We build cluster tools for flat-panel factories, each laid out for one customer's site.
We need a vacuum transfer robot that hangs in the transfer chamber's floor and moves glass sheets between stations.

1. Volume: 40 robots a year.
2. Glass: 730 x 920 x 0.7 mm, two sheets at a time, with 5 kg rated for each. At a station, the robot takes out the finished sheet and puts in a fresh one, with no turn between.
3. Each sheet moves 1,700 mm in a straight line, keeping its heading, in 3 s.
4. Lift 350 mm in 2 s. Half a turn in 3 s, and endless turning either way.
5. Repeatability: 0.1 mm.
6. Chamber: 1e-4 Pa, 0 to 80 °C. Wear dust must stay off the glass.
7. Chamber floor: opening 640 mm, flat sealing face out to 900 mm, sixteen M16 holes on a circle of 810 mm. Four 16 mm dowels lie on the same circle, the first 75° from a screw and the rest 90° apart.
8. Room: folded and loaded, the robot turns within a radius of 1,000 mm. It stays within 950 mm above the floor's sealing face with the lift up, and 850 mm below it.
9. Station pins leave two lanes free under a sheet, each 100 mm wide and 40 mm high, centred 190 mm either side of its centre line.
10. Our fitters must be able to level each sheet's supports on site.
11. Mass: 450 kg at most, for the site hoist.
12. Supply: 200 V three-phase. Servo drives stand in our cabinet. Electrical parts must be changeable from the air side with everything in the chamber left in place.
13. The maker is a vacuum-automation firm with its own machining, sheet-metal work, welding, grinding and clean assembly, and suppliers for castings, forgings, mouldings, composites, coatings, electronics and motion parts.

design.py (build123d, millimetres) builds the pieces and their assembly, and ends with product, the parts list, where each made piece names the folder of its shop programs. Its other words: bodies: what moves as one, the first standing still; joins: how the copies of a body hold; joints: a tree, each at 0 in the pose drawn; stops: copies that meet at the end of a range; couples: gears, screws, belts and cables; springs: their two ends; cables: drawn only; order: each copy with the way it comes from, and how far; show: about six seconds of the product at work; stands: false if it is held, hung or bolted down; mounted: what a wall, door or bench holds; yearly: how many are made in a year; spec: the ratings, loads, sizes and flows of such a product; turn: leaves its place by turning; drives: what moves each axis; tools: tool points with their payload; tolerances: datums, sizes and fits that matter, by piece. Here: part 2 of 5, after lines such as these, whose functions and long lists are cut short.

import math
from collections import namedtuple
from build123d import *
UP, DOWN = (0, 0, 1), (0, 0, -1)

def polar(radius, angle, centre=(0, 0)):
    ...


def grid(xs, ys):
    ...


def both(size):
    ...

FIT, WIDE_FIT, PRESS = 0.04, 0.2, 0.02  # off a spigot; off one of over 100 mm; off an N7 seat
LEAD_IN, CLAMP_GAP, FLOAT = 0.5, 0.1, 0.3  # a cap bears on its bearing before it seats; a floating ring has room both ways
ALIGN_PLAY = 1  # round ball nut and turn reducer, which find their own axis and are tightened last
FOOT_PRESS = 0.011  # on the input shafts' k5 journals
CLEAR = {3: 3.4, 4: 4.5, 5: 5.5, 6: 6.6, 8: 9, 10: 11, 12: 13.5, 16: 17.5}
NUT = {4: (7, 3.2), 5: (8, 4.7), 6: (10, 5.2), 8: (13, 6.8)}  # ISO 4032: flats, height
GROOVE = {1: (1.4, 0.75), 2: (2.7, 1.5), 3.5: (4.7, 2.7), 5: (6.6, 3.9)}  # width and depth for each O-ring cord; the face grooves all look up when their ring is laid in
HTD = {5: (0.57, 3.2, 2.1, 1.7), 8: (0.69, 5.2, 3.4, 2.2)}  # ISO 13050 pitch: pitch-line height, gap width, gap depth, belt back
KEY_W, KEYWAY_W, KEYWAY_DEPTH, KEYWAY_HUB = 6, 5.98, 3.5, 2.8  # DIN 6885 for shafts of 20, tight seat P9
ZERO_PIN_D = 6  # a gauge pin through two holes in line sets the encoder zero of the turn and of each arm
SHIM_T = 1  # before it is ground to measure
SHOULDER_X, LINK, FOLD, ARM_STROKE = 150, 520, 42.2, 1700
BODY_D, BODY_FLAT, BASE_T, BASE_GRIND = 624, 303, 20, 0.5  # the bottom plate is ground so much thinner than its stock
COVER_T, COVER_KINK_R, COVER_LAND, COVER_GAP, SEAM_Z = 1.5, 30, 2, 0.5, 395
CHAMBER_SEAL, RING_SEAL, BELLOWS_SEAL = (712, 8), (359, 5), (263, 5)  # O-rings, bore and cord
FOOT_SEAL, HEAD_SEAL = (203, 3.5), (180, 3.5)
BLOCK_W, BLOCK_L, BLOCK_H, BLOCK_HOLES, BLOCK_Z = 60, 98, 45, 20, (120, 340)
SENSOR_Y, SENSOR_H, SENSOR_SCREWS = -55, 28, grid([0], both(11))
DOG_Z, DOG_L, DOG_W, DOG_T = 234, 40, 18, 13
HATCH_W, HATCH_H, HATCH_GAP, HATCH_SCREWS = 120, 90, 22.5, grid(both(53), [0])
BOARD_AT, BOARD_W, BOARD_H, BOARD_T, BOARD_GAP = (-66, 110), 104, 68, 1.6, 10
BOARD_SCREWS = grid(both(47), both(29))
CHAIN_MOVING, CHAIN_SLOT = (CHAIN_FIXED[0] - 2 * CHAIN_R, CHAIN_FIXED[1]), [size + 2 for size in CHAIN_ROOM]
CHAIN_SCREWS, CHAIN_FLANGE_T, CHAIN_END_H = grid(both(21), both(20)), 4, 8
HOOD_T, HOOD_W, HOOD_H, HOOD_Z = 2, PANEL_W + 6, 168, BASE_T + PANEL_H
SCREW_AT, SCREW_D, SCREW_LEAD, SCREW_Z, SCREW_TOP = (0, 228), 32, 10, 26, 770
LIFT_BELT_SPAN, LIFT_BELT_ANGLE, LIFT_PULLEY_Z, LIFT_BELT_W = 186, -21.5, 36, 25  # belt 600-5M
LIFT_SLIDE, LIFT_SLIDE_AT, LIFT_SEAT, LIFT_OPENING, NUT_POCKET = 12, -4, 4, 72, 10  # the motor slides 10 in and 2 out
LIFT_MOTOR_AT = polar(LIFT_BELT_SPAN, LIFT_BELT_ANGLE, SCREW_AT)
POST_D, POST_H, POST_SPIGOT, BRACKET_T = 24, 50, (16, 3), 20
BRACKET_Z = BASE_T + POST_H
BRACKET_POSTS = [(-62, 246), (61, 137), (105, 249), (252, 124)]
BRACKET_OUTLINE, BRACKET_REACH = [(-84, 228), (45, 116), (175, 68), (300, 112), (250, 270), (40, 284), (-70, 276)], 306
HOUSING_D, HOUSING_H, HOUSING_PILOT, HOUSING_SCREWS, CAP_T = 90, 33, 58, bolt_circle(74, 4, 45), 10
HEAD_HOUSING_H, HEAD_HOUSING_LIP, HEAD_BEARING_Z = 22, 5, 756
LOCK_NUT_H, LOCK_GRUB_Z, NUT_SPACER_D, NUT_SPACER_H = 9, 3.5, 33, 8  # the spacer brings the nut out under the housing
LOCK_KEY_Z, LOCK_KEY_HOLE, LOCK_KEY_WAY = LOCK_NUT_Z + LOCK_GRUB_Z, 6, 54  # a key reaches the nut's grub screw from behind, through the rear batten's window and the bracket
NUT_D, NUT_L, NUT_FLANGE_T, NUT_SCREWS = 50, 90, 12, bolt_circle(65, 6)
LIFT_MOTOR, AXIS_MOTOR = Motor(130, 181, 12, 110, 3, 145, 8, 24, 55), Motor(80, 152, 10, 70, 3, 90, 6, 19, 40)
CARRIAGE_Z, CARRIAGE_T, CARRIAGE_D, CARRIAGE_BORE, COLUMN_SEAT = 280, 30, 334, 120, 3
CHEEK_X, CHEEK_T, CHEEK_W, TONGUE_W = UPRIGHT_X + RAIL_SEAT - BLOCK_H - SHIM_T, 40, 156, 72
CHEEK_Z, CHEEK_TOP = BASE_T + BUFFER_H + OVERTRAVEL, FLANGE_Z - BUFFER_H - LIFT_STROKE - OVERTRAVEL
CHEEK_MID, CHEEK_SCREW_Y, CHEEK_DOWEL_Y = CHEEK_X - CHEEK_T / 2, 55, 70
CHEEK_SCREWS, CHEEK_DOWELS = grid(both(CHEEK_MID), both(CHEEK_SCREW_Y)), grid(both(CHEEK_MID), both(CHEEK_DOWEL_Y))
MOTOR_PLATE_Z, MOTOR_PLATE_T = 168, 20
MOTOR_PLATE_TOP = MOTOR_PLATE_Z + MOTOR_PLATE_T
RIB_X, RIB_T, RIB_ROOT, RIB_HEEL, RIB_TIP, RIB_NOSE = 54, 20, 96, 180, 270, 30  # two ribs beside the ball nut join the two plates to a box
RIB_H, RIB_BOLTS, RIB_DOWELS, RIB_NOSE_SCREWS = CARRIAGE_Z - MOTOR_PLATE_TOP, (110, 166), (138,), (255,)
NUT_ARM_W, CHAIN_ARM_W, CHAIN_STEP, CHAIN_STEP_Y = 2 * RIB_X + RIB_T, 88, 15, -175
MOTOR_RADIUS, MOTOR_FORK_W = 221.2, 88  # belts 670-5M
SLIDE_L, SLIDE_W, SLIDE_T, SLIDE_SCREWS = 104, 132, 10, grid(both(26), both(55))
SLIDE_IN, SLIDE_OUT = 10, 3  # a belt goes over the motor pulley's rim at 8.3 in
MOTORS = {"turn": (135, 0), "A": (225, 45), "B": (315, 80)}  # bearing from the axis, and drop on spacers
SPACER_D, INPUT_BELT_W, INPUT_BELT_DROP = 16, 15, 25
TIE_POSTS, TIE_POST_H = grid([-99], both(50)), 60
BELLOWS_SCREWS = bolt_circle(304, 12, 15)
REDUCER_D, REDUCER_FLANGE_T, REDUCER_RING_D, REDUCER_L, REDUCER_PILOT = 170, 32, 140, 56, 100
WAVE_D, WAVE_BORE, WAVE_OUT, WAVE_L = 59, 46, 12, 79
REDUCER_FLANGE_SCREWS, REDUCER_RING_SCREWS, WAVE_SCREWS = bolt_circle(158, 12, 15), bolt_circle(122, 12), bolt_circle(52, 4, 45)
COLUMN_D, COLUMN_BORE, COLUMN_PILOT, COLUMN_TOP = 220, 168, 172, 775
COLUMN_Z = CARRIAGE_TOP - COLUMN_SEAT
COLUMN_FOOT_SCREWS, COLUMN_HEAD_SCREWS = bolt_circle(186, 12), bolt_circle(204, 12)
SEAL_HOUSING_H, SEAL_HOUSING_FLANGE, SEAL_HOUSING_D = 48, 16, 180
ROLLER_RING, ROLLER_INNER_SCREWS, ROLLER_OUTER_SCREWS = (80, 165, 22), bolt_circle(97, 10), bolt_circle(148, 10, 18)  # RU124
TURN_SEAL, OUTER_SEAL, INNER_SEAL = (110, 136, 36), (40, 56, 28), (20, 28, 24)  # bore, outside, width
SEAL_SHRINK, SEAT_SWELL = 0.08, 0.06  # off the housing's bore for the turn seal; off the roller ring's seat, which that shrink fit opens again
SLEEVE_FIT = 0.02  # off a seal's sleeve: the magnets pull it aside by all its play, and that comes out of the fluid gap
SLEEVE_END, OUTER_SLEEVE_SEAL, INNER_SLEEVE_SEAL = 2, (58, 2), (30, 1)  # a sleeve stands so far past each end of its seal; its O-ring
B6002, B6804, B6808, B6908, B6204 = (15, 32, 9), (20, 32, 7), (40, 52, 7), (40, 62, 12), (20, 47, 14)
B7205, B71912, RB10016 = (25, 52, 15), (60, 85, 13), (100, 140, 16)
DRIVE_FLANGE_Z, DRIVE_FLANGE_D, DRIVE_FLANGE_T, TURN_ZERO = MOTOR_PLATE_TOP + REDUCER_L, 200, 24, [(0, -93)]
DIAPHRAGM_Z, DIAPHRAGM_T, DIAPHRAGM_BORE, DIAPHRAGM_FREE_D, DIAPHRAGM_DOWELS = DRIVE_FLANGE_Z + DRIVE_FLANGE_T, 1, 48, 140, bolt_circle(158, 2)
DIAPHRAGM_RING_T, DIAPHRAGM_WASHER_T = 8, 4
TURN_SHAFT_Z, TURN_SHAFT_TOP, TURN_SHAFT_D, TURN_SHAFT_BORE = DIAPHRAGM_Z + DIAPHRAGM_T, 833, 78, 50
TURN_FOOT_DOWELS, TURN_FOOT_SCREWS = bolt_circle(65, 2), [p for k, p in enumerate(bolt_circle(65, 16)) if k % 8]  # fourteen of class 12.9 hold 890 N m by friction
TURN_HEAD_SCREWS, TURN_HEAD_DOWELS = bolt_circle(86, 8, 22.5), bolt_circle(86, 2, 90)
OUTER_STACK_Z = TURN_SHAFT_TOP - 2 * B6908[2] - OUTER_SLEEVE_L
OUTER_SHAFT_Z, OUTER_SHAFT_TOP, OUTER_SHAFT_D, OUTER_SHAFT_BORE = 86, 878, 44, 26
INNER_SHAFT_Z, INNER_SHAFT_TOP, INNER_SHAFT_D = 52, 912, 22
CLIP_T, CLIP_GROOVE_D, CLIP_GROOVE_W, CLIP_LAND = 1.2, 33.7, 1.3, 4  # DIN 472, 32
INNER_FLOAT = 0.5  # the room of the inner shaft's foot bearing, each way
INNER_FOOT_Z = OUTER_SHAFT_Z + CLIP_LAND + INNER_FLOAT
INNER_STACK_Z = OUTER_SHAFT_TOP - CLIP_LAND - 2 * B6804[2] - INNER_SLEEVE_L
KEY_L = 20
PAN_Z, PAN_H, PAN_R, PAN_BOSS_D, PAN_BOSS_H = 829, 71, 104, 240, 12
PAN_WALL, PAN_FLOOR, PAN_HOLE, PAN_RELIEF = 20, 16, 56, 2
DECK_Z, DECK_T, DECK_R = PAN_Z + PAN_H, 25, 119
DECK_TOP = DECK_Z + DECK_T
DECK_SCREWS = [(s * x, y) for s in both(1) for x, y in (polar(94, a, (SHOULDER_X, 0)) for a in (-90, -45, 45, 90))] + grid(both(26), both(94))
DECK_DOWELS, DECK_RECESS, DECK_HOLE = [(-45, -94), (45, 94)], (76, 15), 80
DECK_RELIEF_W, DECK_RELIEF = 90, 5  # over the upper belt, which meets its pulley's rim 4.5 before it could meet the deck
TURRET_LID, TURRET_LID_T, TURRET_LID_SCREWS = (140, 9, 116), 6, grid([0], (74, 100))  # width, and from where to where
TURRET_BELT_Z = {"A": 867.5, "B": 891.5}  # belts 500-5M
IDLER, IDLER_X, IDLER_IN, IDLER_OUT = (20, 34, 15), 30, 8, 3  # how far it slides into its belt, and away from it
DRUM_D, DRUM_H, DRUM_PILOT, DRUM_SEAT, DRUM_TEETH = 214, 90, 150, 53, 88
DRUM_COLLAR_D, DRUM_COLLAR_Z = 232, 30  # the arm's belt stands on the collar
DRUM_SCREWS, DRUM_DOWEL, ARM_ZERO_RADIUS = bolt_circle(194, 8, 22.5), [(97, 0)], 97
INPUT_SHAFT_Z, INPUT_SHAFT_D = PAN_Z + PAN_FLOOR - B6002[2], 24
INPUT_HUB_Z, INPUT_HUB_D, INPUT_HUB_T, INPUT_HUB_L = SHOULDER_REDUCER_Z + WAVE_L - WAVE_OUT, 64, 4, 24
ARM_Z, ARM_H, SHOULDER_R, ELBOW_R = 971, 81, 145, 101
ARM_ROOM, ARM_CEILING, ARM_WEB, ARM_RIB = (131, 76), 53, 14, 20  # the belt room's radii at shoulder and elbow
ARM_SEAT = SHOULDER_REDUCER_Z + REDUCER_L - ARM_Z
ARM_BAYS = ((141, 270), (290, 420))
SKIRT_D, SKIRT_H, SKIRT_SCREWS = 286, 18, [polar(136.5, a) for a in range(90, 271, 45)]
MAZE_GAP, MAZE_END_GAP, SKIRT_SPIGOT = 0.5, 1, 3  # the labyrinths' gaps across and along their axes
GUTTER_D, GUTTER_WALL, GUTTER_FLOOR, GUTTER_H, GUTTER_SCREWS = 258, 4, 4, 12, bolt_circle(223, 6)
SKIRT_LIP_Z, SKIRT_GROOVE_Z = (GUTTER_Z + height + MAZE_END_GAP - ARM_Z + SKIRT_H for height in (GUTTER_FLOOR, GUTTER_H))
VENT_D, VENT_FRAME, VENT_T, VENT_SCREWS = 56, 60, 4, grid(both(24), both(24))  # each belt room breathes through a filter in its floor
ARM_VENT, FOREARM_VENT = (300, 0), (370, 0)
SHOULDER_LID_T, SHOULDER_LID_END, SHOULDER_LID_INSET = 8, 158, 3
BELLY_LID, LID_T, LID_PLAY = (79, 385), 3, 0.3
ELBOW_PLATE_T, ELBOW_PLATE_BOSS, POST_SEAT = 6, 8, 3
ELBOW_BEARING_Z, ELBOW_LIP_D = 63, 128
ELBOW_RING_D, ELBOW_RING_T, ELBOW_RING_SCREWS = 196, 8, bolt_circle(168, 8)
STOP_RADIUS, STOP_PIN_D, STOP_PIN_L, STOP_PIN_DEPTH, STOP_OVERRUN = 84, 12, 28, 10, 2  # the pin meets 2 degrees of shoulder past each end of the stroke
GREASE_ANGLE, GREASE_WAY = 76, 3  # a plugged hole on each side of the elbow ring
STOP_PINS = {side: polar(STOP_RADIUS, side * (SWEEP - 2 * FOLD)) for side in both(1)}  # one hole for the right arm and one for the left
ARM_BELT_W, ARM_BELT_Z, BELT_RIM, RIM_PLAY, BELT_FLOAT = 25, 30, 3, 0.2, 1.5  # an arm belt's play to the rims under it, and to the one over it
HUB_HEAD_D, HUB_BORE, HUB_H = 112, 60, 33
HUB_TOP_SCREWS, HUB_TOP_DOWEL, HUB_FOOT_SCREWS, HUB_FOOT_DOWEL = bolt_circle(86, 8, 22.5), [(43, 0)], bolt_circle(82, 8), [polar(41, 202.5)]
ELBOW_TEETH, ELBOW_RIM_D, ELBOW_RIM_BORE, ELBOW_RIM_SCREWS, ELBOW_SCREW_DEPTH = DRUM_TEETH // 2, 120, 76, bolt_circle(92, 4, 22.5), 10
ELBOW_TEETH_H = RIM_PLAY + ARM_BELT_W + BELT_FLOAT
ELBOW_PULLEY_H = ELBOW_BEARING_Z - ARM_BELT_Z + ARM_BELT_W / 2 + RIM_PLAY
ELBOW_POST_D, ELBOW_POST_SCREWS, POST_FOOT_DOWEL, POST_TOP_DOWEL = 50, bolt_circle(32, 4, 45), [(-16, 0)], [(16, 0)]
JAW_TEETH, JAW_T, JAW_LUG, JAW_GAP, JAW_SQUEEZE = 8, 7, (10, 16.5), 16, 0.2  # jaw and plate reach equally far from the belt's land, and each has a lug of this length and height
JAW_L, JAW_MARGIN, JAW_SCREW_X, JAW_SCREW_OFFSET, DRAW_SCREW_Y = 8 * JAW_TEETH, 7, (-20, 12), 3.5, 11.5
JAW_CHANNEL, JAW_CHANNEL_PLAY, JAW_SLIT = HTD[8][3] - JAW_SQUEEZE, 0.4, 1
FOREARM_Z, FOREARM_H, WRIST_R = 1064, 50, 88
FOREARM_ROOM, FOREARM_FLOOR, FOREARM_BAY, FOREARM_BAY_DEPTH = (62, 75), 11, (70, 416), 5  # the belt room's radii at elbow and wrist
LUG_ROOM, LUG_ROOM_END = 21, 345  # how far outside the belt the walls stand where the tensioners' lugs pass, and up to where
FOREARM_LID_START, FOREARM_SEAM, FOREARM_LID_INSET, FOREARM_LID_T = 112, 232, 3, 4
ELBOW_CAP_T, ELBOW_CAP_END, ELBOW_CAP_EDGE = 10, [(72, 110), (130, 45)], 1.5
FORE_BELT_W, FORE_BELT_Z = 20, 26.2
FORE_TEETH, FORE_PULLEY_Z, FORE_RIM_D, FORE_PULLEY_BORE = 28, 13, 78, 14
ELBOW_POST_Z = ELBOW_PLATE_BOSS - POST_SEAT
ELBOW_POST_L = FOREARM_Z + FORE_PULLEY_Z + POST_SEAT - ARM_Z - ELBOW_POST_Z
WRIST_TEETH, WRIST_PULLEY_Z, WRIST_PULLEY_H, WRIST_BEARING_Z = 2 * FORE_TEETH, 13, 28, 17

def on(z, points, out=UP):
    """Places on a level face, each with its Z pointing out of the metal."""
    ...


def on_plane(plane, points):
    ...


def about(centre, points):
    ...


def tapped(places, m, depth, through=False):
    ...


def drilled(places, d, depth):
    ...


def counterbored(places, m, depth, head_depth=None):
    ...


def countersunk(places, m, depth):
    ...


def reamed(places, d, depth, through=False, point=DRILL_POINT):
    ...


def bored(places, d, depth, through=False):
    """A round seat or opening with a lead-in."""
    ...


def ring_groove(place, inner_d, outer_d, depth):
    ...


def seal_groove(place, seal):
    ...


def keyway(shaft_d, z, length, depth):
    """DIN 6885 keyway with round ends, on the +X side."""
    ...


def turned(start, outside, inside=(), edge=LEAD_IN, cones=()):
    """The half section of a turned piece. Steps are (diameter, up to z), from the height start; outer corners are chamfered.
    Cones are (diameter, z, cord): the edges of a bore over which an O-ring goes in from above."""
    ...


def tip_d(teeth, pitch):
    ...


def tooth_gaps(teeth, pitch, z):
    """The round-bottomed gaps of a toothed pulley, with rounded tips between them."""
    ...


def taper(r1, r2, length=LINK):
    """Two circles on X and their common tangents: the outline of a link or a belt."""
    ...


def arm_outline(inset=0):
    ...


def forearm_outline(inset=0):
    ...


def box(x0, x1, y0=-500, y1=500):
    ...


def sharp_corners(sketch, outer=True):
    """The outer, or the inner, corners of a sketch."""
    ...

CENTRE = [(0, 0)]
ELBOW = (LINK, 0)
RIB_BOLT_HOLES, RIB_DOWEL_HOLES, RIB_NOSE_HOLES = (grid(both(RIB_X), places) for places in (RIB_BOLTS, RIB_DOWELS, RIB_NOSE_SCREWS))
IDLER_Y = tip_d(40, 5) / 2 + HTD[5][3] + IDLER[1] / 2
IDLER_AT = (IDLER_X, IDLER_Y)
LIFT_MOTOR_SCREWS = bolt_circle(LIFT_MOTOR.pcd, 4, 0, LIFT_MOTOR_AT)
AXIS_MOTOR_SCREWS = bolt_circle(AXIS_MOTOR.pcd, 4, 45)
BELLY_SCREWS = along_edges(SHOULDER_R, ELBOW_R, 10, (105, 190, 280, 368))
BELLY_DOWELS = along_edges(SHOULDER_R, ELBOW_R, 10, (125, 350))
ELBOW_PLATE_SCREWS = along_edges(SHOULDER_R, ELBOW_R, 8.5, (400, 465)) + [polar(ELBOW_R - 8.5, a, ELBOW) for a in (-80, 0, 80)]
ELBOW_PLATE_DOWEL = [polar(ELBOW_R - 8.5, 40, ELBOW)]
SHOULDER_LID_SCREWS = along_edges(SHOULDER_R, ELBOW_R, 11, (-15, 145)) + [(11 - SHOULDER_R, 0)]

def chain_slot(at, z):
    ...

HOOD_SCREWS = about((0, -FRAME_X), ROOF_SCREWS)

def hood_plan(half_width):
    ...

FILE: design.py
def make_recess_hood():
    """Lies on the panel's roof, and keeps fingers in the connector recess from the belts"""
    with BuildPart() as hood:
        with BuildSketch(Plane.XZ) as section:
            add(box(-HOOD_W / 2, HOOD_W / 2, HOOD_T - HOOD_H, HOOD_T))
            add(box(HOOD_T - HOOD_W / 2, HOOD_W / 2 - HOOD_T, -HOOD_H, 0), mode=Mode.SUBTRACT)
            fillet(section.vertices().group_by(Axis.Y)[-1], 2 * HOOD_T)
            fillet(sharp_corners(section, outer=False), HOOD_T)
        extrude(amount=BODY_D / 2)
        extrude(hood_plan(HOOD_W / 2), amount=HOOD_H, both=True, mode=Mode.INTERSECT)
        drilled(on(HOOD_T, HOOD_SCREWS), CLEAR[5], HOOD_T)
    return hood.part


def make_battery_cover():
    with BuildPart() as hatch:
        with BuildSketch():
            RectangleRounded(HATCH_W, HATCH_H, 2)
        extrude(amount=COVER_T)
        drilled(on(COVER_T, HATCH_SCREWS), CLEAR[3], COVER_T)
    return hatch.part


def make_junction_board():
    """Shares out encoder supply, back-up battery and limit sensors"""
    with BuildPart() as board:
        Box(BOARD_W, BOARD_H, BOARD_T, align=(Align.CENTER, Align.CENTER, Align.MIN))
        drilled(on(BOARD_T, BOARD_SCREWS), 3.2, BOARD_T)
    return board.part


# ---- Lift drive
def slide_slots(z, points, width, extra=0):
    """Slots along the lift belt, in which the motor slides to tension it."""
    with BuildSketch(Plane.XY.offset(z)) as slots:
        with Locations(*about(polar(LIFT_SLIDE_AT, LIFT_BELT_ANGLE), points)):
            SlotCenterToCenter(LIFT_SLIDE + extra, width, rotation=LIFT_BELT_ANGLE)
    return slots.sketch


def make_lift_bracket():
    with BuildPart() as bracket:
        with BuildSketch() as plan:
            Polygon(*BRACKET_OUTLINE, align=None)
            Circle(BRACKET_REACH, mode=Mode.INTERSECT)
            fillet(sharp_corners(plan), 12)
        extrude(amount=BRACKET_T)
        bored(on(BRACKET_T, [SCREW_AT]), HOUSING_PILOT, BRACKET_T, through=True)
        extrude(slide_slots(BRACKET_T, [LIFT_MOTOR_AT], LIFT_MOTOR.pilot + 0.1), amount=-LIFT_SEAT, mode=Mode.SUBTRACT)
        extrude(slide_slots(0, LIFT_MOTOR_SCREWS, CLEAR[8]), amount=BRACKET_T, mode=Mode.SUBTRACT)
        extrude(slide_slots(0, LIFT_MOTOR_SCREWS, NUT[8][0] + 0.3, 7), amount=NUT_POCKET, mode=Mode.SUBTRACT)  # keeps the nuts from turning
        bored(on(BRACKET_T - LIFT_SEAT, [LIFT_MOTOR_AT]), LIFT_OPENING, BRACKET_T - LIFT_SEAT, through=True)
        tapped(on(BRACKET_T, about(SCREW_AT, HOUSING_SCREWS)), 8, BRACKET_T, through=True)
        drilled(on(BRACKET_T, BRACKET_POSTS), CLEAR[10], BRACKET_T)
        bored(on(0, BRACKET_POSTS, DOWN), POST_SPIGOT[0], POST_SPIGOT[1] + 1)
        behind = Plane((SCREW_AT[0], SCREW_AT[1] + LOCK_KEY_WAY, LOCK_KEY_Z - BRACKET_Z), x_dir=(1, 0, 0), z_dir=(0, 1, 0))
        drilled([behind.location], LOCK_KEY_HOLE, LOCK_KEY_WAY - HOUSING_PILOT / 2 + 1)
    return bracket.part


def sleeve(d, bore, length):
    with BuildPart() as tube:
        revolve(turned(0, [(d, length)], [(bore, length)]), Axis.Z)
    return tube.part


def make_bracket_post():
    """Its spigots locate the foot of the ball screw."""
    d, length = POST_SPIGOT
    with BuildPart() as post:
        revolve(turned(-length, [(d - 2 * FIT, 0), (POST_D, POST_H), (d - 2 * FIT, POST_H + length)], [(CLEAR[10], POST_H + length)]), Axis.Z)
    return post.part


def make_screw_housing():
    with BuildPart() as housing:
        revolve(turned(-6, [(HOUSING_PILOT - FIT, 0), (HOUSING_D, HOUSING_H)], [(45, 0), (B7205[1], HOUSING_H)]), Axis.Z)
        drilled(on(HOUSING_H, HOUSING_SCREWS), CLEAR[8], HOUSING_H)
    return housing.part


def make_screw_cap():
    with BuildPart() as cap:
        revolve(turned(2 * B7205[2] - HOUSING_H, [(B7205[1] - FIT, CLAMP_GAP), (HOUSING_D, CAP_T)], [(44, CAP_T)]), Axis.Z)
        drilled(on(CAP_T, HOUSING_SCREWS), CLEAR[8], CAP_T)
    return cap.part


def make_nut_spacer():
    """Lies between the lock nut and the inner rings of the ball screw's bearings."""
    return sleeve(NUT_SPACER_D, B7205[0] + FIT, NUT_SPACER_H)


def make_head_housing():
    """The ball screw's upper bearing floats in it; its spigot locates it in the mounting flange."""
    with BuildPart() as housing:
        revolve(turned(0, [(58, HEAD_HOUSING_H - CAP_T), (86, HEAD_HOUSING_H), (HOUSING_PILOT - FIT, HEAD_HOUSING_H + 3)],
                       [(41, HEAD_HOUSING_LIP), (B6204[1], HEAD_HOUSING_H + 3)]), Axis.Z)
        drilled(on(HEAD_HOUSING_H, HOUSING_SCREWS), CLEAR[6], CAP_T)
    return housing.part


# ---- Carriage
def tongue_notches():
    with Locations(*grid(both(CHEEK_X), [0])):
        Rectangle(2 * CHEEK_T + 8, TONGUE_W + 14, mode=Mode.SUBTRACT)


def make_carriage_plate():
    """With cheeks, ribs and motor plate it makes a box, in which 2.9 kN tilt the ball nut 0.2 mrad. Pumping down tilts the column 0.4 mrad,
    1 at the fork's tip, so the heights are taught under vacuum."""
    seat, (x, y) = CARRIAGE_T - COLUMN_SEAT, CHAIN_MOVING
    with BuildPart() as plate:
        with BuildSketch() as plan:
            Circle(CARRIAGE_D / 2)
            Rectangle(2 * CHEEK_X, CHEEK_W)
            RectangleRounded(NUT_ARM_W, RIB_TIP + 6, 6, align=(Align.CENTER, Align.MIN))
            with Locations((x / 2, y / 2)):
                SlotCenterToCenter(math.hypot(x, y), CHAIN_ARM_W, rotation=math.degrees(math.atan2(y, x)))
            tongue_notches()
            fillet(sharp_corners(plan, outer=False), 10.5)
        extrude(amount=CARRIAGE_T)
        with BuildSketch(Plane.XY.offset(CARRIAGE_T)):  # the step keeps the cable chain's bend under the flange
            add(box(-CHEEK_X, 0, y - CHAIN_ARM_W, CHAIN_STEP_Y))
        extrude(amount=CHAIN_STEP, dir=DOWN, mode=Mode.SUBTRACT)
        extrude(chain_slot(CHAIN_MOVING, 0), amount=CARRIAGE_T, mode=Mode.SUBTRACT)
        bored(on(CARRIAGE_T, CENTRE), COLUMN_D, COLUMN_SEAT)
        bored(on(seat, CENTRE), CARRIAGE_BORE, seat, through=True)
        seal_groove(on(seat, CENTRE), FOOT_SEAL)
        seal_groove(on(CARRIAGE_T, CENTRE), BELLOWS_SEAL)
        bored(on(CARRIAGE_T, [SCREW_AT]), NUT_D + ALIGN_PLAY, CARRIAGE_T, through=True)
        tapped(on(CARRIAGE_T, BELLOWS_SCREWS), 6, 12)
        tapped(on(CARRIAGE_T - CHAIN_STEP, about(CHAIN_MOVING, CHAIN_SCREWS)), 4, 9.5)
        counterbored(on(CARRIAGE_T, CHEEK_SCREWS + RIB_NOSE_HOLES), 10, CARRIAGE_T)
        counterbored(on(0, COLUMN_FOOT_SCREWS, DOWN), 8, seat)
        tapped(on(0, about(SCREW_AT, NUT_SCREWS), DOWN), 8, 16)
        tapped(on(0, RIB_BOLT_HOLES, DOWN), 10, 20.5)  # blind: the vacuum lies over them
        reamed(on(0, CHEEK_DOWELS, DOWN), 8, CARRIAGE_T, through=True)
        reamed(on(0, RIB_DOWEL_HOLES, DOWN), 8, 11)
    return plate.part


def make_motor_plate():
    with BuildPart() as plate:
        with BuildSketch() as plan:
            Circle(125)
            Rectangle(2 * CHEEK_X, CHEEK_W)
            add(box(-NUT_ARM_W / 2, NUT_ARM_W / 2, 0, RIB_HEEL))
            for angle, _ in MOTORS.values():
                with Locations(Rot(Z=angle)):
                    add(box(0, MOTOR_RADIUS + 40, -SLIDE_W / 2, SLIDE_W / 2))
                    add(box(MOTOR_RADIUS - SLIDE_IN - MOTOR_FORK_W / 2, MOTOR_RADIUS + 50, -MOTOR_FORK_W / 2, MOTOR_FORK_W / 2), mode=Mode.SUBTRACT)
            with Locations(LIFT_MOTOR_AT):
                Circle(85, mode=Mode.SUBTRACT)
            tongue_notches()
            fillet(sharp_corners(plan, outer=False), 8.5)
        extrude(amount=MOTOR_PLATE_T)
        bored(on(MOTOR_PLATE_T, CENTRE), REDUCER_PILOT + ALIGN_PLAY, MOTOR_PLATE_T, through=True)
        drilled(on(MOTOR_PLATE_T, REDUCER_RING_SCREWS), 6 + ALIGN_PLAY, MOTOR_PLATE_T)
        reamed(on(MOTOR_PLATE_T, TURN_ZERO), ZERO_PIN_D, MOTOR_PLATE_T, through=True)
        drilled(on(MOTOR_PLATE_T, CHEEK_SCREWS + RIB_BOLT_HOLES), CLEAR[10], MOTOR_PLATE_T)
        reamed(on(MOTOR_PLATE_T, CHEEK_DOWELS + RIB_DOWEL_HOLES), 8, MOTOR_PLATE_T, through=True)
        tapped(on(MOTOR_PLATE_T, TIE_POSTS), 4, 10)
        for angle, _ in MOTORS.values():
            tapped([Rot(Z=angle) * p for p in on(MOTOR_PLATE_T, about((MOTOR_RADIUS, 0), SLIDE_SCREWS))], 6, MOTOR_PLATE_T, through=True)
    return plate.part


CHEEK_BLOCK_SCREWS = [p for z in BLOCK_Z for p in grid(both(BLOCK_HOLES), (z - CHEEK_Z - BLOCK_HOLES, z - CHEEK_Z + BLOCK_HOLES))]
DOG_SCREWS, BLOCK_SCREWS, BLOCK_SCREW_DEPTH = grid([0], both(11)), grid(both(BLOCK_HOLES), both(BLOCK_HOLES)), 10


def make_cheek():
    """Lies flat here: X across, Y up the robot, the face for the guide blocks on top."""
    low, high = MOTOR_PLATE_TOP - CHEEK_Z, CARRIAGE_Z - CHEEK_Z
    with BuildPart() as cheek:
        with BuildSketch() as plan:
            add(box(-TONGUE_W / 2, TONGUE_W / 2, 0, CHEEK_TOP - CHEEK_Z))
            add(box(-CHEEK_W / 2, CHEEK_W / 2, low, high))
            fillet(sharp_corners(plan, outer=False), 6.5)
        extrude(amount=CHEEK_T)
        counterbored(on(0, CHEEK_BLOCK_SCREWS, DOWN), 8, CHEEK_T, BLOCK_SCREW_DEPTH)
        tapped(on(CHEEK_T, about((SENSOR_Y, DOG_Z - CHEEK_Z), DOG_SCREWS)), 4, 9)
        for y, way in ((low, -1), (high, 1)):
            shoulder = Plane((0, y, CHEEK_T / 2), x_dir=(1, 0, 0), z_dir=(0, way, 0))
            tapped(on_plane(shoulder, grid(both(CHEEK_SCREW_Y), [0])), 10, 19)
            reamed(on_plane(shoulder, grid(both(CHEEK_DOWEL_Y), [0])), 8, 10)
    return cheek.part


RIB_FOOT, RIB_HEAD = (Plane((0, y, 0), x_dir=(1, 0, 0), z_dir=(0, way, 0)) for y, way in ((0, -1), (RIB_H, 1)))


def make_carriage_rib():
    """Carries the ball nut's load back into both plates. Lies flat here: X from the column to the nut, Y up the robot."""
    with BuildPart() as rib:
        with BuildSketch():
            Polygon((RIB_ROOT, 0), (RIB_HEEL, 0), (RIB_TIP, RIB_H - RIB_NOSE), (RIB_TIP, RIB_H), (RIB_ROOT, RIB_H), align=None)
        extrude(amount=RIB_T / 2, both=True)
        drilled(on_plane(RIB_HEAD, grid(RIB_BOLTS, [0])), CLEAR[10], RIB_H)
        tapped(on_plane(RIB_HEAD, grid(RIB_NOSE_SCREWS, [0])), 10, 19)
        for edge in (RIB_FOOT, RIB_HEAD):
            reamed(on_plane(edge, grid(RIB_DOWELS, [0])), 8, 10)
    return rib.part


def make_block_shim():
    """Ground to the measured gap between cheek and guide block, so that the two rails aren't strained against each other."""
    with BuildPart() as shim:
        with BuildSketch():
            RectangleRounded(BLOCK_W, BLOCK_W, 2)
        extrude(amount=SHIM_T)
        drilled(on(SHIM_T, BLOCK_SCREWS), CLEAR[8], SHIM_T)
    return shim.part


def make_limit_dog():
    with BuildPart() as dog:
        Box(DOG_W, DOG_L, DOG_T, align=(Align.CENTER, Align.CENTER, Align.MIN))
        countersunk(on(DOG_T, DOG_SCREWS), 4, DOG_T)
    return dog.part


def make_motor_slide():
    """In its slots the motor comes in to take its belt, and goes out to tension it."""
    with BuildPart() as slide:
        with BuildSketch():
            RectangleRounded(SLIDE_L, SLIDE_W, 6)
            with Locations(*about(((SLIDE_IN - SLIDE_OUT) / 2, 0), SLIDE_SCREWS)):
                SlotCenterToCenter(SLIDE_IN + SLIDE_OUT, CLEAR[6], mode=Mode.SUBTRACT)
        extrude(amount=SLIDE_T)
        bored(on(SLIDE_T, CENTRE), AXIS_MOTOR.pilot, SLIDE_T, through=True)
        tapped(on(SLIDE_T, AXIS_MOTOR_SCREWS), 6, SLIDE_T, through=True)
    return slide.part


def make_short_spacer():
    return sleeve(SPACER_D, CLEAR[6], MOTORS["A"][1])


def make_long_spacer():
    return sleeve(SPACER_D, CLEAR[6], MOTORS["B"][1])


# ---- Column and feedthrough
def make_column():
    height = COLUMN_TOP - COLUMN_Z
    with BuildPart() as column:
        revolve(turned(0, [(COLUMN_D - WIDE_FIT, height)], [(COLUMN_BORE, height - 8), (COLUMN_PILOT, height)]), Axis.Z)
        tapped(on(0, COLUMN_FOOT_SCREWS, DOWN), 8, 14)
        tapped(on(height, COLUMN_HEAD_SCREWS), 8, 16)
        seal_groove(on(height, CENTRE), HEAD_SEAL)
    return column.part


def make_seal_housing():
    """Warmed to 70 C and shrunk on the fluid seal, so that it keeps the poles off the shaft when the chamber is warm."""
    with BuildPart() as housing:
        revolve(turned(-6, [(COLUMN_PILOT - WIDE_FIT, 0), (COLUMN_D, SEAL_HOUSING_FLANGE), (SEAL_HOUSING_D, SEAL_HOUSING_H)],
                       [(ROLLER_RING[1] - SEAT_SWELL, 0), (TURN_SEAL[1] - SEAL_SHRINK, TURN_SEAL[2]), (TURN_SEAL[0] + 4, SEAL_HOUSING_H)]), Axis.Z)
        drilled(on(0, COLUMN_HEAD_SCREWS, DOWN), CLEAR[8], SEAL_HOUSING_FLANGE)
        tapped(on(0, ROLLER_OUTER_SCREWS, DOWN), 5, 10)
    return housing.part


def make_turn_shaft():
    """Magnetic stainless steel: its head is the journal of the fluid seal."""
    shoulder, top = COLUMN_TOP - TURN_SHAFT_Z, TURN_SHAFT_TOP - TURN_SHAFT_Z
    with BuildPart() as shaft:
        revolve(turned(0, [(TURN_SHAFT_D - FIT, shoulder - ROLLER_RING[2] - 2), (ROLLER_RING[0], shoulder), (TURN_SEAL[0] - FIT, top)],
                       [(B6808[1], B6808[2] + 2 * FLOAT), (TURN_SHAFT_BORE, OUTER_STACK_Z - TURN_SHAFT_Z), (B6908[1], top)],
                       cones=[(B6908[1], top, OUTER_SLEEVE_SEAL[1])]), Axis.Z)
        tapped(on(shoulder, ROLLER_INNER_SCREWS, DOWN), 5, 10)
        tapped(on(0, TURN_FOOT_SCREWS, DOWN), 6, 13)
        reamed(on(0, TURN_FOOT_DOWELS, DOWN), 6, 11)
        tapped(on(top, TURN_HEAD_SCREWS), 8, 15)
        reamed(on(top, TURN_HEAD_DOWELS), 6, 9)
    return shaft.part


def seal_sleeve(seal, d, ring):
    """Non-magnetic: it keeps the magnetic shaft round it, and the bearings at its ends, from shunting a fluid seal's magnets.
    Its lip holds the seal against the air. With fluid of 30 kA/m each seal then holds 2.6 bar."""
    length, (width, depth) = seal[2] + 2 * SLEEVE_END, GROOVE[ring[1]]
    with BuildPart() as tube:
        revolve(turned(0, [(d - SLEEVE_FIT, length)], [(seal[1] - PRESS, length - SLEEVE_END), (seal[1] - SLEEVE_END, length)]), Axis.Z)
        ring_groove(on((length + width) / 2, CENTRE), d - 2 * depth, d, width)
    return tube.part


def make_outer_seal_sleeve():
    return seal_sleeve(OUTER_SEAL, B6908[1], OUTER_SLEEVE_SEAL)


def make_inner_seal_sleeve():
    return seal_sleeve(INNER_SEAL, B6804[1], INNER_SLEEVE_SEAL)


def make_drive_flange():
    """Lies on the turn reducer's output, and carries the diaphragm by its rim."""
    with BuildPart() as flange:
        revolve(turned(0, [(DRIVE_FLANGE_D, DRIVE_FLANGE_T)], [(REDUCER_PILOT, 7), (DIAPHRAGM_FREE_D, DRIVE_FLANGE_T)]), Axis.Z)
        drilled(on(DRIVE_FLANGE_T, REDUCER_FLANGE_SCREWS), CLEAR[6], DRIVE_FLANGE_T)
        reamed(on(DRIVE_FLANGE_T, DIAPHRAGM_DOWELS), 6, 8)
        reamed(on(0, TURN_ZERO, DOWN), ZERO_PIN_D, 12)
    return flange.part


def make_diaphragm():
    """Passes the turn's torque without play, but gives 2.4 kN/mm along the axis and tilts freely: only the roller ring carries the turret."""
    with BuildPart() as disc:
        with BuildSketch():
            Circle(REDUCER_D / 2)
            Circle(DIAPHRAGM_BORE / 2, mode=Mode.SUBTRACT)
        extrude(amount=DIAPHRAGM_T)
        drilled(on(DIAPHRAGM_T, REDUCER_FLANGE_SCREWS + TURN_FOOT_SCREWS), CLEAR[6], DIAPHRAGM_T)
        reamed(on(DIAPHRAGM_T, DIAPHRAGM_DOWELS + TURN_FOOT_DOWELS), 6, DIAPHRAGM_T, through=True)
    return disc.part


def make_diaphragm_ring():
    """Clamps the diaphragm's rim on the drive flange."""
    with BuildPart() as ring:
        revolve(turned(0, [(REDUCER_D + 2, DIAPHRAGM_RING_T)], [(DIAPHRAGM_FREE_D, DIAPHRAGM_RING_T)]), Axis.Z)
        tapped(on(0, REDUCER_FLANGE_SCREWS, DOWN), 6, DIAPHRAGM_RING_T, through=True)
        reamed(on(0, DIAPHRAGM_DOWELS, DOWN), 6, DIAPHRAGM_RING_T, through=True)
    return ring.part


def make_diaphragm_washer():
    """Clamps the diaphragm's middle on the foot of the turn shaft."""
    with BuildPart() as washer:
        with BuildSketch():
            Circle(TURN_SHAFT_D / 2)
            Circle(DIAPHRAGM_BORE / 2, mode=Mode.SUBTRACT)
        extrude(amount=DIAPHRAGM_WASHER_T)
        drilled(on(DIAPHRAGM_WASHER_T, TURN_FOOT_SCREWS + TURN_FOOT_DOWELS), CLEAR[6], DIAPHRAGM_WASHER_T)
    return washer.part


def input_belt_z(axis):
    return MOTOR_PLATE_Z - MOTORS[axis][1] - INPUT_BELT_DROP


# Middles of the keys; a pulley's reaches from its teeth into its hub
KEY_Z = {"B foot": input_belt_z("B") + 4, "A": TURRET_BELT_Z["A"] + 4, "B": TURRET_BELT_Z["B"] + 4, "hub": INPUT_HUB_Z - INPUT_HUB_L / 2}

def make_outer_shaft():
    """Drives arm A, and carries the inner shaft's bearings and seal. Its wall is too thin for a keyway, so its pulleys are clamped."""
    length = OUTER_SHAFT_TOP - OUTER_SHAFT_Z
    low_clip, high_clip = CLIP_LAND, length - CLIP_LAND
    with BuildPart() as shaft:
        revolve(turned(0, [(B6808[0], TURN_SHAFT_Z + FLOAT + B6808[2] - OUTER_SHAFT_Z), (OUTER_SHAFT_D, OUTER_STACK_Z - OUTER_SHAFT_Z), (B6908[0], length)],
                       [(B6804[1], low_clip - CLIP_GROOVE_W), (CLIP_GROOVE_D, low_clip), (B6804[1], low_clip + B6804[2] + 2 * INNER_FLOAT), (OUTER_SHAFT_BORE, INNER_STACK_Z - OUTER_SHAFT_Z),
                        (B6804[1], high_clip), (CLIP_GROOVE_D, high_clip + CLIP_GROOVE_W), (B6804[1], length)], edge=0.4,
                       cones=[(B6804[1], z, INNER_SLEEVE_SEAL[1]) for z in (high_clip, length)]), Axis.Z)
    return shaft.part


def make_inner_shaft():
    """Drives arm B."""
    with BuildPart() as shaft:
        revolve(turned(0, [(B6804[0], INNER_FOOT_Z + B6804[2] - INNER_SHAFT_Z), (INNER_SHAFT_D, INNER_STACK_Z - INNER_SHAFT_Z),
                           (B6804[0], INNER_SHAFT_TOP - INNER_SHAFT_Z)]), Axis.Z)
        for end in ("B foot", "B"):
            keyway(B6804[0], KEY_Z[end] - INNER_SHAFT_Z, KEY_L, KEYWAY_DEPTH)
    return shaft.part


# ---- Turret
SHOULDERS = grid(both(SHOULDER_X), [0])


def make_turret_pan():
    seat = TURN_SHAFT_TOP - PAN_Z
    with BuildPart() as pan:
        with BuildSketch():
            SlotCenterToCenter(2 * SHOULDER_X, 2 * PAN_R)
        extrude(amount=PAN_H)
        with BuildSketch() as boss:
            SlotCenterToCenter(2 * SHOULDER_X, 2 * PAN_R)
            Circle(PAN_BOSS_D / 2)
            fillet(sharp_corners(boss, outer=False), 30)
        extrude(amount=PAN_BOSS_H)
        with BuildSketch(Plane.XY.offset(PAN_FLOOR)):
            SlotCenterToCenter(2 * SHOULDER_X, 2 * (PAN_R - PAN_WALL))
        extrude(amount=PAN_H, mode=Mode.SUBTRACT)
        bored(on(PAN_FLOOR, SHOULDERS), B6002[1] - PRESS, B6002[2])
        with BuildSketch(Plane.XY.offset(PAN_FLOOR - B6002[2])):
            with Locations(*SHOULDERS):
                Circle(13.5)
        extrude(amount=-PAN_RELIEF, mode=Mode.SUBTRACT)
        tapped(on(PAN_H, DECK_SCREWS), 8, 16)
        reamed(on(PAN_H, DECK_DOWELS), 8, 10)
        bored(on(0, CENTRE, DOWN), TURN_SEAL[0] + 1, seat)  # clears the shaft; two dowels locate the pan
        bored(on(seat, CENTRE, DOWN), PAN_HOLE, PAN_FLOOR - seat, through=True)
        drilled(on(seat, TURN_HEAD_SCREWS, DOWN), CLEAR[8], PAN_FLOOR - seat)
        reamed(on(seat, TURN_HEAD_DOWELS, DOWN), 6, PAN_FLOOR - seat, through=True)
    return pan.part


def make_turret_deck():
    with BuildPart() as deck:
        with BuildSketch():
            SlotCenterToCenter(2 * SHOULDER_X, 2 * DECK_R)
            with Locations(*[Vector(IDLER_X, IDLER_Y + (IDLER_OUT - IDLER_IN) / 2) * s for s in both(1)]):
                SlotCenterToCenter(IDLER_IN + IDLER_OUT, IDLER[1] + 2, rotation=90, mode=Mode.SUBTRACT)
        extrude(amount=DECK_T)
        bored(on(DECK_T, SHOULDERS), DRUM_PILOT, 5)
        bored(on(DECK_T - 5, SHOULDERS), DECK_HOLE, DECK_T - 5, through=True)
        counterbored(on(DECK_T, DECK_SCREWS), 8, DECK_T)
        tapped(on(DECK_T, [p for at in SHOULDERS for p in about(at, DRUM_SCREWS)]), 8, DECK_T, through=True)
        reamed(on(DECK_T, [(s * (SHOULDER_X + x), y) for s in both(1) for x, y in DRUM_DOWEL]), 8, 10)
        reamed(on(DECK_T, DECK_DOWELS), 8, DECK_T, through=True)
        tapped(on(DECK_T, [(x, s * y) for s in both(1) for x, y in TURRET_LID_SCREWS]), 6, 14)
        with BuildSketch():
            SlotCenterToCenter(2 * SHOULDER_X, DECK_RELIEF_W)
        extrude(amount=DECK_RELIEF, mode=Mode.SUBTRACT)
        bored(on(DECK_RELIEF, CENTRE, DOWN), DECK_RECESS[0], DECK_RECESS[1] - DECK_RELIEF)
    return deck.part


IDLER_POST_H = {arm: DECK_TOP - z - IDLER[2] / 2 for arm, z in TURRET_BELT_Z.items()}


def make_short_idler_post():
    return sleeve(SPACER_D, CLEAR[6], IDLER_POST_H["B"])


def make_tall_idler_post():
    return sleeve(SPACER_D, CLEAR[6], IDLER_POST_H["A"])


def make_turret_lid():
    """Carries an idler, and slides in its slots to tension a turret belt. A key reaches its screws from above, between the fitted arms."""
    width, inner, outer = TURRET_LID
    with BuildPart() as lid:
        with BuildSketch() as plan:
            add(box(-width / 2, width / 2, inner, outer))
            with Locations(*about((0, IDLER_IN), SHOULDERS)):
                Circle(DRUM_D / 2 + 2, mode=Mode.SUBTRACT)
            fillet(sharp_corners(plan), 3)
            with Locations(*about((0, (IDLER_IN - IDLER_OUT) / 2), TURRET_LID_SCREWS)):
                SlotCenterToCenter(IDLER_IN + IDLER_OUT, CLEAR[6], rotation=90, mode=Mode.SUBTRACT)
        extrude(amount=TURRET_LID_T)
        drilled(on(TURRET_LID_T, [IDLER_AT]), CLEAR[6], TURRET_LID_T)
    return lid.part


DRUM_TEETH_Z = ARM_Z + ARM_BELT_Z - ARM_BELT_W / 2 - RIM_PLAY - DECK_TOP


def make_shoulder_pulley():
    """Stands still on the deck, and holds the shoulder reducer inside its teeth."""
    with BuildPart() as drum:
        revolve(turned(-4, [(DRUM_PILOT - WIDE_FIT, 0), (DRUM_D, DRUM_COLLAR_Z), (DRUM_COLLAR_D, DRUM_TEETH_Z), (tip_d(DRUM_TEETH, 8), DRUM_H)],
                       [(130, DRUM_SEAT - 18), (REDUCER_PILOT, DRUM_SEAT), (REDUCER_D + 2, DRUM_H)]), Axis.Z)
        extrude(tooth_gaps(DRUM_TEETH, 8, DRUM_TEETH_Z), amount=DRUM_H, mode=Mode.SUBTRACT)
        tapped(on(DRUM_SEAT, REDUCER_FLANGE_SCREWS), 6, 15)
        counterbored(on(DRUM_H, DRUM_SCREWS), 8, DRUM_H)
        reamed(on(DRUM_H, [polar(ARM_ZERO_RADIUS, a) for a in both(FOLD)]), ZERO_PIN_D, 10)
        reamed(on(0, DRUM_DOWEL, DOWN), 8, 11)
        tapped(on(DRUM_COLLAR_Z, GUTTER_SCREWS, DOWN), 3, 7.5)
    return drum.part


def make_gutter():
    """Hangs under the shoulder pulley's collar and keeps the belt's dust; its wall and the skirt make a labyrinth"""
    with BuildPart() as ring:
        revolve(turned(0, [(GUTTER_D, GUTTER_H)], [(DRUM_D + WIDE_FIT, GUTTER_FLOOR), (GUTTER_D - 2 * GUTTER_WALL, GUTTER_H)]), Axis.Z)
        countersunk(on(0, GUTTER_SCREWS, DOWN), 3, GUTTER_FLOOR)
    return ring.part


def make_input_shaft():
    """From a turret belt up through the shoulder reducer; it has a keyway for each belt height"""
    with BuildPart() as shaft:
        revolve(turned(0, [(B6002[0] + FOOT_PRESS, B6002[2]), (B6804[0], INNER_SHAFT_TOP - INPUT_SHAFT_Z), (INPUT_SHAFT_D, INPUT_HUB_Z - INPUT_HUB_L - 2 - INPUT_SHAFT_Z),
                           (B6804[0] - FIT, INPUT_HUB_Z + INPUT_HUB_T - INPUT_SHAFT_Z)]), Axis.Z)
        for key_at in ("A", "B", "hub"):
            keyway(B6804[0], KEY_Z[key_at] - INPUT_SHAFT_Z, KEY_L, KEYWAY_DEPTH)
    return shaft.part


def make_input_hub():
    """Joins the input shaft to the wave generator from above, after belt and pulley are in place"""
    with BuildPart() as hub:
        revolve(turned(-INPUT_HUB_L, [(WAVE_BORE - FIT, 0), (INPUT_HUB_D, INPUT_HUB_T)], [(B6804[0], INPUT_HUB_T)]), Axis.Z)
        extrude(box(0, B6804[0] / 2 + KEYWAY_HUB, -KEY_W / 2, KEY_W / 2), amount=INPUT_HUB_L, both=True, mode=Mode.SUBTRACT)
        countersunk(on(INPUT_HUB_T, WAVE_SCREWS), 4, INPUT_HUB_T)
    return hub.part


# ---- Upper arm
def bays(outline, spans, radius):
    """Pockets on each side of a link's middle rib."""
    with BuildSketch() as pockets:
        for x0, x1 in spans:
            add(box(x0, x1))
        add(outline, mode=Mode.INTERSECT)
        add(box(0, LINK, -ARM_RIB / 2, ARM_RIB / 2), mode=Mode.SUBTRACT)
        fillet(sharp_corners(pockets), radius)
    return pockets.sketch


def make_upper_arm():
    with BuildPart() as arm:
        extrude(arm_outline(), amount=ARM_H, dir=UP)
        # Milled hollow from below
        extrude(taper(*ARM_ROOM), amount=ARM_CEILING, dir=UP, mode=Mode.SUBTRACT)
        with BuildSketch(Plane.XY.offset(ARM_CEILING)):
            Circle(ARM_ROOM[0] - 6)
        extrude(amount=ARM_SEAT - ARM_CEILING, mode=Mode.SUBTRACT)
        extrude(bays(taper(*[r - 1 for r in ARM_ROOM]), ARM_BAYS, 14), amount=ARM_H - ARM_WEB, dir=UP, mode=Mode.SUBTRACT)
        with BuildSketch() as rebate:
            add(arm_outline(4))
            add(box(*BELLY_LID), mode=Mode.INTERSECT)
            fillet(sharp_corners(rebate), 5.5)
        extrude(amount=LID_T, dir=UP, mode=Mode.SUBTRACT)
        bored(on(ARM_SEAT, CENTRE, DOWN), REDUCER_PILOT, ARM_H - ARM_SEAT, through=True)
        tapped(on(0, SKIRT_SCREWS + ELBOW_PLATE_SCREWS, DOWN), 5, 12)
        reamed(on(0, ELBOW_PLATE_DOWEL, DOWN), 5, 7)
        tapped(on(LID_T, BELLY_SCREWS, DOWN), 3, 6.5)
        reamed(on(LID_T, BELLY_DOWELS, DOWN), 5, 10 - LID_T)
        # Seats and holes under the lid and the elbow ring
        counterbored(on(ARM_H, REDUCER_RING_SCREWS), 6, ARM_H - ARM_SEAT)
        tapped(on(ARM_H, SHOULDER_LID_SCREWS), 4, 9.5)
        reamed(on(ARM_H, [(ARM_ZERO_RADIUS, 0)]), ZERO_PIN_D, ARM_H - ARM_SEAT, through=True)
        bored(on(ARM_H, [ELBOW]), RB10016[1], ARM_H - ELBOW_BEARING_Z)
        bored(on(ELBOW_BEARING_Z, [ELBOW]), ELBOW_LIP_D, ELBOW_BEARING_Z - ARM_CEILING, through=True)
        tapped(on(ARM_H, about(ELBOW, ELBOW_RING_SCREWS)), 6, 14)
        reamed(on(ARM_H, about(ELBOW, STOP_PINS.values())), STOP_PIN_D, STOP_PIN_DEPTH)
    return arm.part


def make_shoulder_lid():
    with BuildPart() as lid:
        with BuildSketch() as plan:
            add(arm_outline(SHOULDER_LID_INSET))
            add(box(-SHOULDER_R, SHOULDER_LID_END), mode=Mode.INTERSECT)
            fillet(sharp_corners(plan), 6)
        extrude(amount=SHOULDER_LID_T, dir=UP)
        chamfer(lid.edges().group_by(Axis.Z)[-1], ELBOW_CAP_EDGE)
        countersunk(on(SHOULDER_LID_T, SHOULDER_LID_SCREWS), 4, SHOULDER_LID_T)
    return lid.part


def make_shoulder_skirt():
    """Its spigot centres it in the arm, and its lip dips into the gutter."""
    top = SKIRT_H + SKIRT_SPIGOT
    with BuildPart() as skirt:
        revolve(turned(0, [(SKIRT_D, SKIRT_H), (2 * ARM_ROOM[0] - WIDE_FIT, top)], [(GUTTER_D + 2 * MAZE_GAP, SKIRT_LIP_Z), (DRUM_COLLAR_D + 2 * MAZE_GAP, top)]), Axis.Z)
        ring_groove(on(SKIRT_LIP_Z, CENTRE, DOWN), GUTTER_D - 2 * (GUTTER_WALL + MAZE_GAP), GUTTER_D + 2 * MAZE_GAP, SKIRT_GROOVE_Z - SKIRT_LIP_Z)
        counterbored(on(0, SKIRT_SCREWS, DOWN), 5, SKIRT_H)
    return skirt.part


def make_belly_lid():
    """Opens the way to the belt's tensioners; on its dowels it closes the arm to a box"""
    with BuildPart() as lid:
        with BuildSketch() as plan:
            add(arm_outline(4 + LID_PLAY))
            add(box(BELLY_LID[0] + LID_PLAY, BELLY_LID[1] - LID_PLAY), mode=Mode.INTERSECT)
            Circle(SKIRT_D / 2 + LID_PLAY, mode=Mode.SUBTRACT)
            fillet(sharp_corners(plan), 5.5)
        extrude(amount=LID_T, dir=UP)
        drilled(on(LID_T, [ARM_VENT]), VENT_D, LID_T)
        countersunk(on(0, BELLY_SCREWS + about(ARM_VENT, VENT_SCREWS), DOWN), 3, LID_T)
        reamed(on(0, BELLY_DOWELS, DOWN), 5, LID_T, through=True)
    return lid.part


def make_elbow_plate():
    """Closes the upper arm under the elbow, and holds the elbow post."""
    with BuildPart() as plate:
        with BuildSketch() as plan:
            add(arm_outline(1))
            add(box(BELLY_LID[1], LINK + ELBOW_R), mode=Mode.INTERSECT)
            fillet(sharp_corners(plan), 3)
        extrude(amount=ELBOW_PLATE_T, dir=DOWN)
        with BuildSketch():
            with Locations(ELBOW):
                Circle(ARM_ROOM[1] - WIDE_FIT / 2)
        extrude(amount=ELBOW_PLATE_BOSS)
        bored(on(ELBOW_PLATE_BOSS, [ELBOW]), ELBOW_POST_D, POST_SEAT)
        reamed(on(0, ELBOW_PLATE_DOWEL), 5, 3.5)  # blind, so that the dowel can't drop into the chamber
        reamed(on(ELBOW_POST_Z, about(ELBOW, POST_FOOT_DOWEL)), 5, 6)
        countersunk(on(-ELBOW_PLATE_T, ELBOW_PLATE_SCREWS, DOWN), 5, ELBOW_PLATE_T)
        countersunk(on(-ELBOW_PLATE_T, about(ELBOW, ELBOW_POST_SCREWS), DOWN), 6, ELBOW_PLATE_T + ELBOW_POST_Z)
    return plate.part


GREASE_PLUGS = [Rot(Z=angle) * Plane.YZ.offset(ELBOW_RING_D / 2).location * Pos(0, ELBOW_RING_T / 2) for angle in both(GREASE_ANGLE)]


def make_elbow_ring():
    """Clamps the outer ring of the elbow bearing, and steadies the stop pin."""
    with BuildPart() as ring:
        revolve(turned(ELBOW_BEARING_Z + RB10016[2] - ARM_H, [(RB10016[1] - WIDE_FIT, CLAMP_GAP), (ELBOW_RING_D, ELBOW_RING_T)], [(ELBOW_LIP_D, ELBOW_RING_T)]), Axis.Z)
        countersunk(on(ELBOW_RING_T, ELBOW_RING_SCREWS), 6, ELBOW_RING_T)
        reamed(on(ELBOW_RING_T, STOP_PINS.values()), STOP_PIN_D, ELBOW_RING_T, through=True)
        tapped(GREASE_PLUGS, 4, 8)
        drilled(GREASE_PLUGS, GREASE_WAY, (ELBOW_RING_D - ELBOW_LIP_D) / 2 + 1)
    return ring.part


def make_elbow_hub():
    """Carries the forearm"""
    with BuildPart() as hub:
        revolve(turned(CLAMP_GAP, [(RB10016[0], RB10016[2]), (HUB_HEAD_D - WIDE_FIT, HUB_H)], [(HUB_BORE, HUB_H)]), Axis.Z)
        tapped(on(HUB_H, HUB_TOP_SCREWS), 8, 14)
        reamed(on(HUB_H, HUB_TOP_DOWEL), 6, 8)
        tapped(on(CLAMP_GAP, HUB_FOOT_SCREWS, DOWN), 6, 11)
        reamed(on(CLAMP_GAP, HUB_FOOT_DOWEL, DOWN), 6, 8)
    return hub.part


def make_elbow_pulley():
    """Half the teeth of the shoulder pulley, with a rim over the belt; it also clamps the bearing's inner ring"""
    tip = tip_d(ELBOW_TEETH, 8)
    with BuildPart() as pulley:
        revolve(turned(0, [(tip, ELBOW_TEETH_H), (ELBOW_RIM_D, ELBOW_TEETH_H + BELT_RIM), (HUB_HEAD_D, ELBOW_PULLEY_H), (HUB_BORE - 2 * FIT, ELBOW_PULLEY_H + 3)],
                       [(ELBOW_POST_D + 3, ELBOW_PULLEY_H + 3)]), Axis.Z)
        extrude(tooth_gaps(ELBOW_TEETH, 8, 0), amount=ELBOW_TEETH_H, mode=Mode.SUBTRACT)
        counterbored(on(0, HUB_FOOT_SCREWS, DOWN), 6, ELBOW_PULLEY_H, ELBOW_SCREW_DEPTH)
        tapped(on(0, ELBOW_RIM_SCREWS, DOWN), 4, 9)
        reamed(on(ELBOW_PULLEY_H, HUB_FOOT_DOWEL), 6, 9)
    return pulley.part


def make_elbow_rim():
    """Goes on under the elbow pulley after the belt, and holds the belt up"""
    with BuildPart() as rim:
        with BuildSketch():
            Circle(ELBOW_RIM_D / 2)
            Circle(ELBOW_RIM_BORE / 2, mode=Mode.SUBTRACT)
        extrude(amount=BELT_RIM)
        countersunk(on(0, ELBOW_RIM_SCREWS, DOWN), 4, BELT_RIM)
    return rim.part


def make_elbow_post():
    """Holds the forearm pulley still against the upper arm"""
    with BuildPart() as post:
        revolve(turned(0, [(ELBOW_POST_D - FIT, ELBOW_POST_L)]), Axis.Z)
        for z, out, dowel in ((0, DOWN, POST_FOOT_DOWEL), (ELBOW_POST_L, UP, POST_TOP_DOWEL)):
            tapped(on(z, ELBOW_POST_SCREWS, out), 6, 12.5)
            reamed(on(z, dowel, out), 5, 7)
    return post.part


JAW_BACK, JAW_FACE = (Plane((0, y, 0), x_dir=(1, 0, 0), z_dir=(0, 1, 0)) for y in (JAW_T, 0))
LUG_FACE = Plane((JAW_L / 2 - JAW_LUG[0], 0, 0), x_dir=(0, 1, 0), z_dir=(-1, 0, 0))


def jaw_screws(belt_w):
    """They pass beside the belt, so that no cord is cut."""
    return grid(JAW_SCREW_X, both(belt_w / 2 + JAW_SCREW_OFFSET))


def clamp_half(belt_w, face=0):
    """The blank of a jaw or its plate. The belt's land is Y = 0, and a draw screw goes through the lug of each"""
    with BuildPart() as block:
        with BuildSketch():
            add(box(-JAW_L / 2, JAW_L / 2, face, JAW_T))
            add(box(JAW_L / 2 - JAW_LUG[0], JAW_L / 2, face, JAW_LUG[1]))
        extrude(amount=belt_w / 2 + JAW_MARGIN, both=True)
        drilled(on_plane(LUG_FACE, [(DRAW_SCREW_Y, 0)]), CLEAR[5], JAW_LUG[0])
    return block.part


def jaw(belt_w):
    """Grips eight teeth at one end of a belt"""
    _, width, depth, _ = HTD[8]
    with BuildPart() as block:
        add(clamp_half(belt_w))
        with BuildSketch():
            with GridLocations(8, 0, JAW_TEETH, 1):
                SlotOverall(2 * depth, width, rotation=90)
        extrude(amount=belt_w, both=True, mode=Mode.SUBTRACT)
        drilled(on_plane(JAW_BACK, jaw_screws(belt_w)), CLEAR[4], JAW_T)
    return block.part


def jaw_plate(belt_w):
    """Its channel centres the belt and presses it into the jaw; a slit stays open between the two"""
    with BuildPart() as plate:
        add(clamp_half(belt_w, JAW_SLIT))
        Box(JAW_L, 2 * JAW_CHANNEL, belt_w + JAW_CHANNEL_PLAY, mode=Mode.SUBTRACT)
        tapped(on_plane(JAW_BACK, jaw_screws(belt_w)), 4, JAW_T - JAW_SLIT, through=True)
    return plate.part


def make_belt_jaw():
    return jaw(ARM_BELT_W)


def make_jaw_plate():
    return jaw_plate(ARM_BELT_W)


def make_forearm_jaw():
    return jaw(FORE_BELT_W)


def make_forearm_jaw_plate():
    return jaw_plate(FORE_BELT_W)


# ---- Forearm
HUB_SEAT = ARM_Z + ELBOW_BEARING_Z + HUB_H - FOREARM_Z


def forearm_lid_outline(start, end, play):
    with BuildSketch() as plan:
        add(forearm_outline(FOREARM_LID_INSET + play))
        add(box(start + play, end - play), mode=Mode.INTERSECT)
        if start == FOREARM_LID_START:
            fillet(plan.vertices().group_by(Axis.X)[0], 5.5)
    return plan.sketch


def forearm_room(inset, span=(-LINK, 2 * LINK)):
    with BuildSketch() as room:
        add(taper(*[tip_d(teeth, 8) / 2 + LUG_ROOM - inset for teeth in (FORE_TEETH, WRIST_TEETH)]))
        add(box(0, LUG_ROOM_END - inset), mode=Mode.INTERSECT)
        fillet(room.vertices().group_by(Axis.X)[-1], 10.5)
        add(taper(*[r - inset for r in FOREARM_ROOM]))
        add(box(*span), mode=Mode.INTERSECT)
        if corners := sharp_corners(room):
            fillet(corners, 10.5)
    return room.sketch
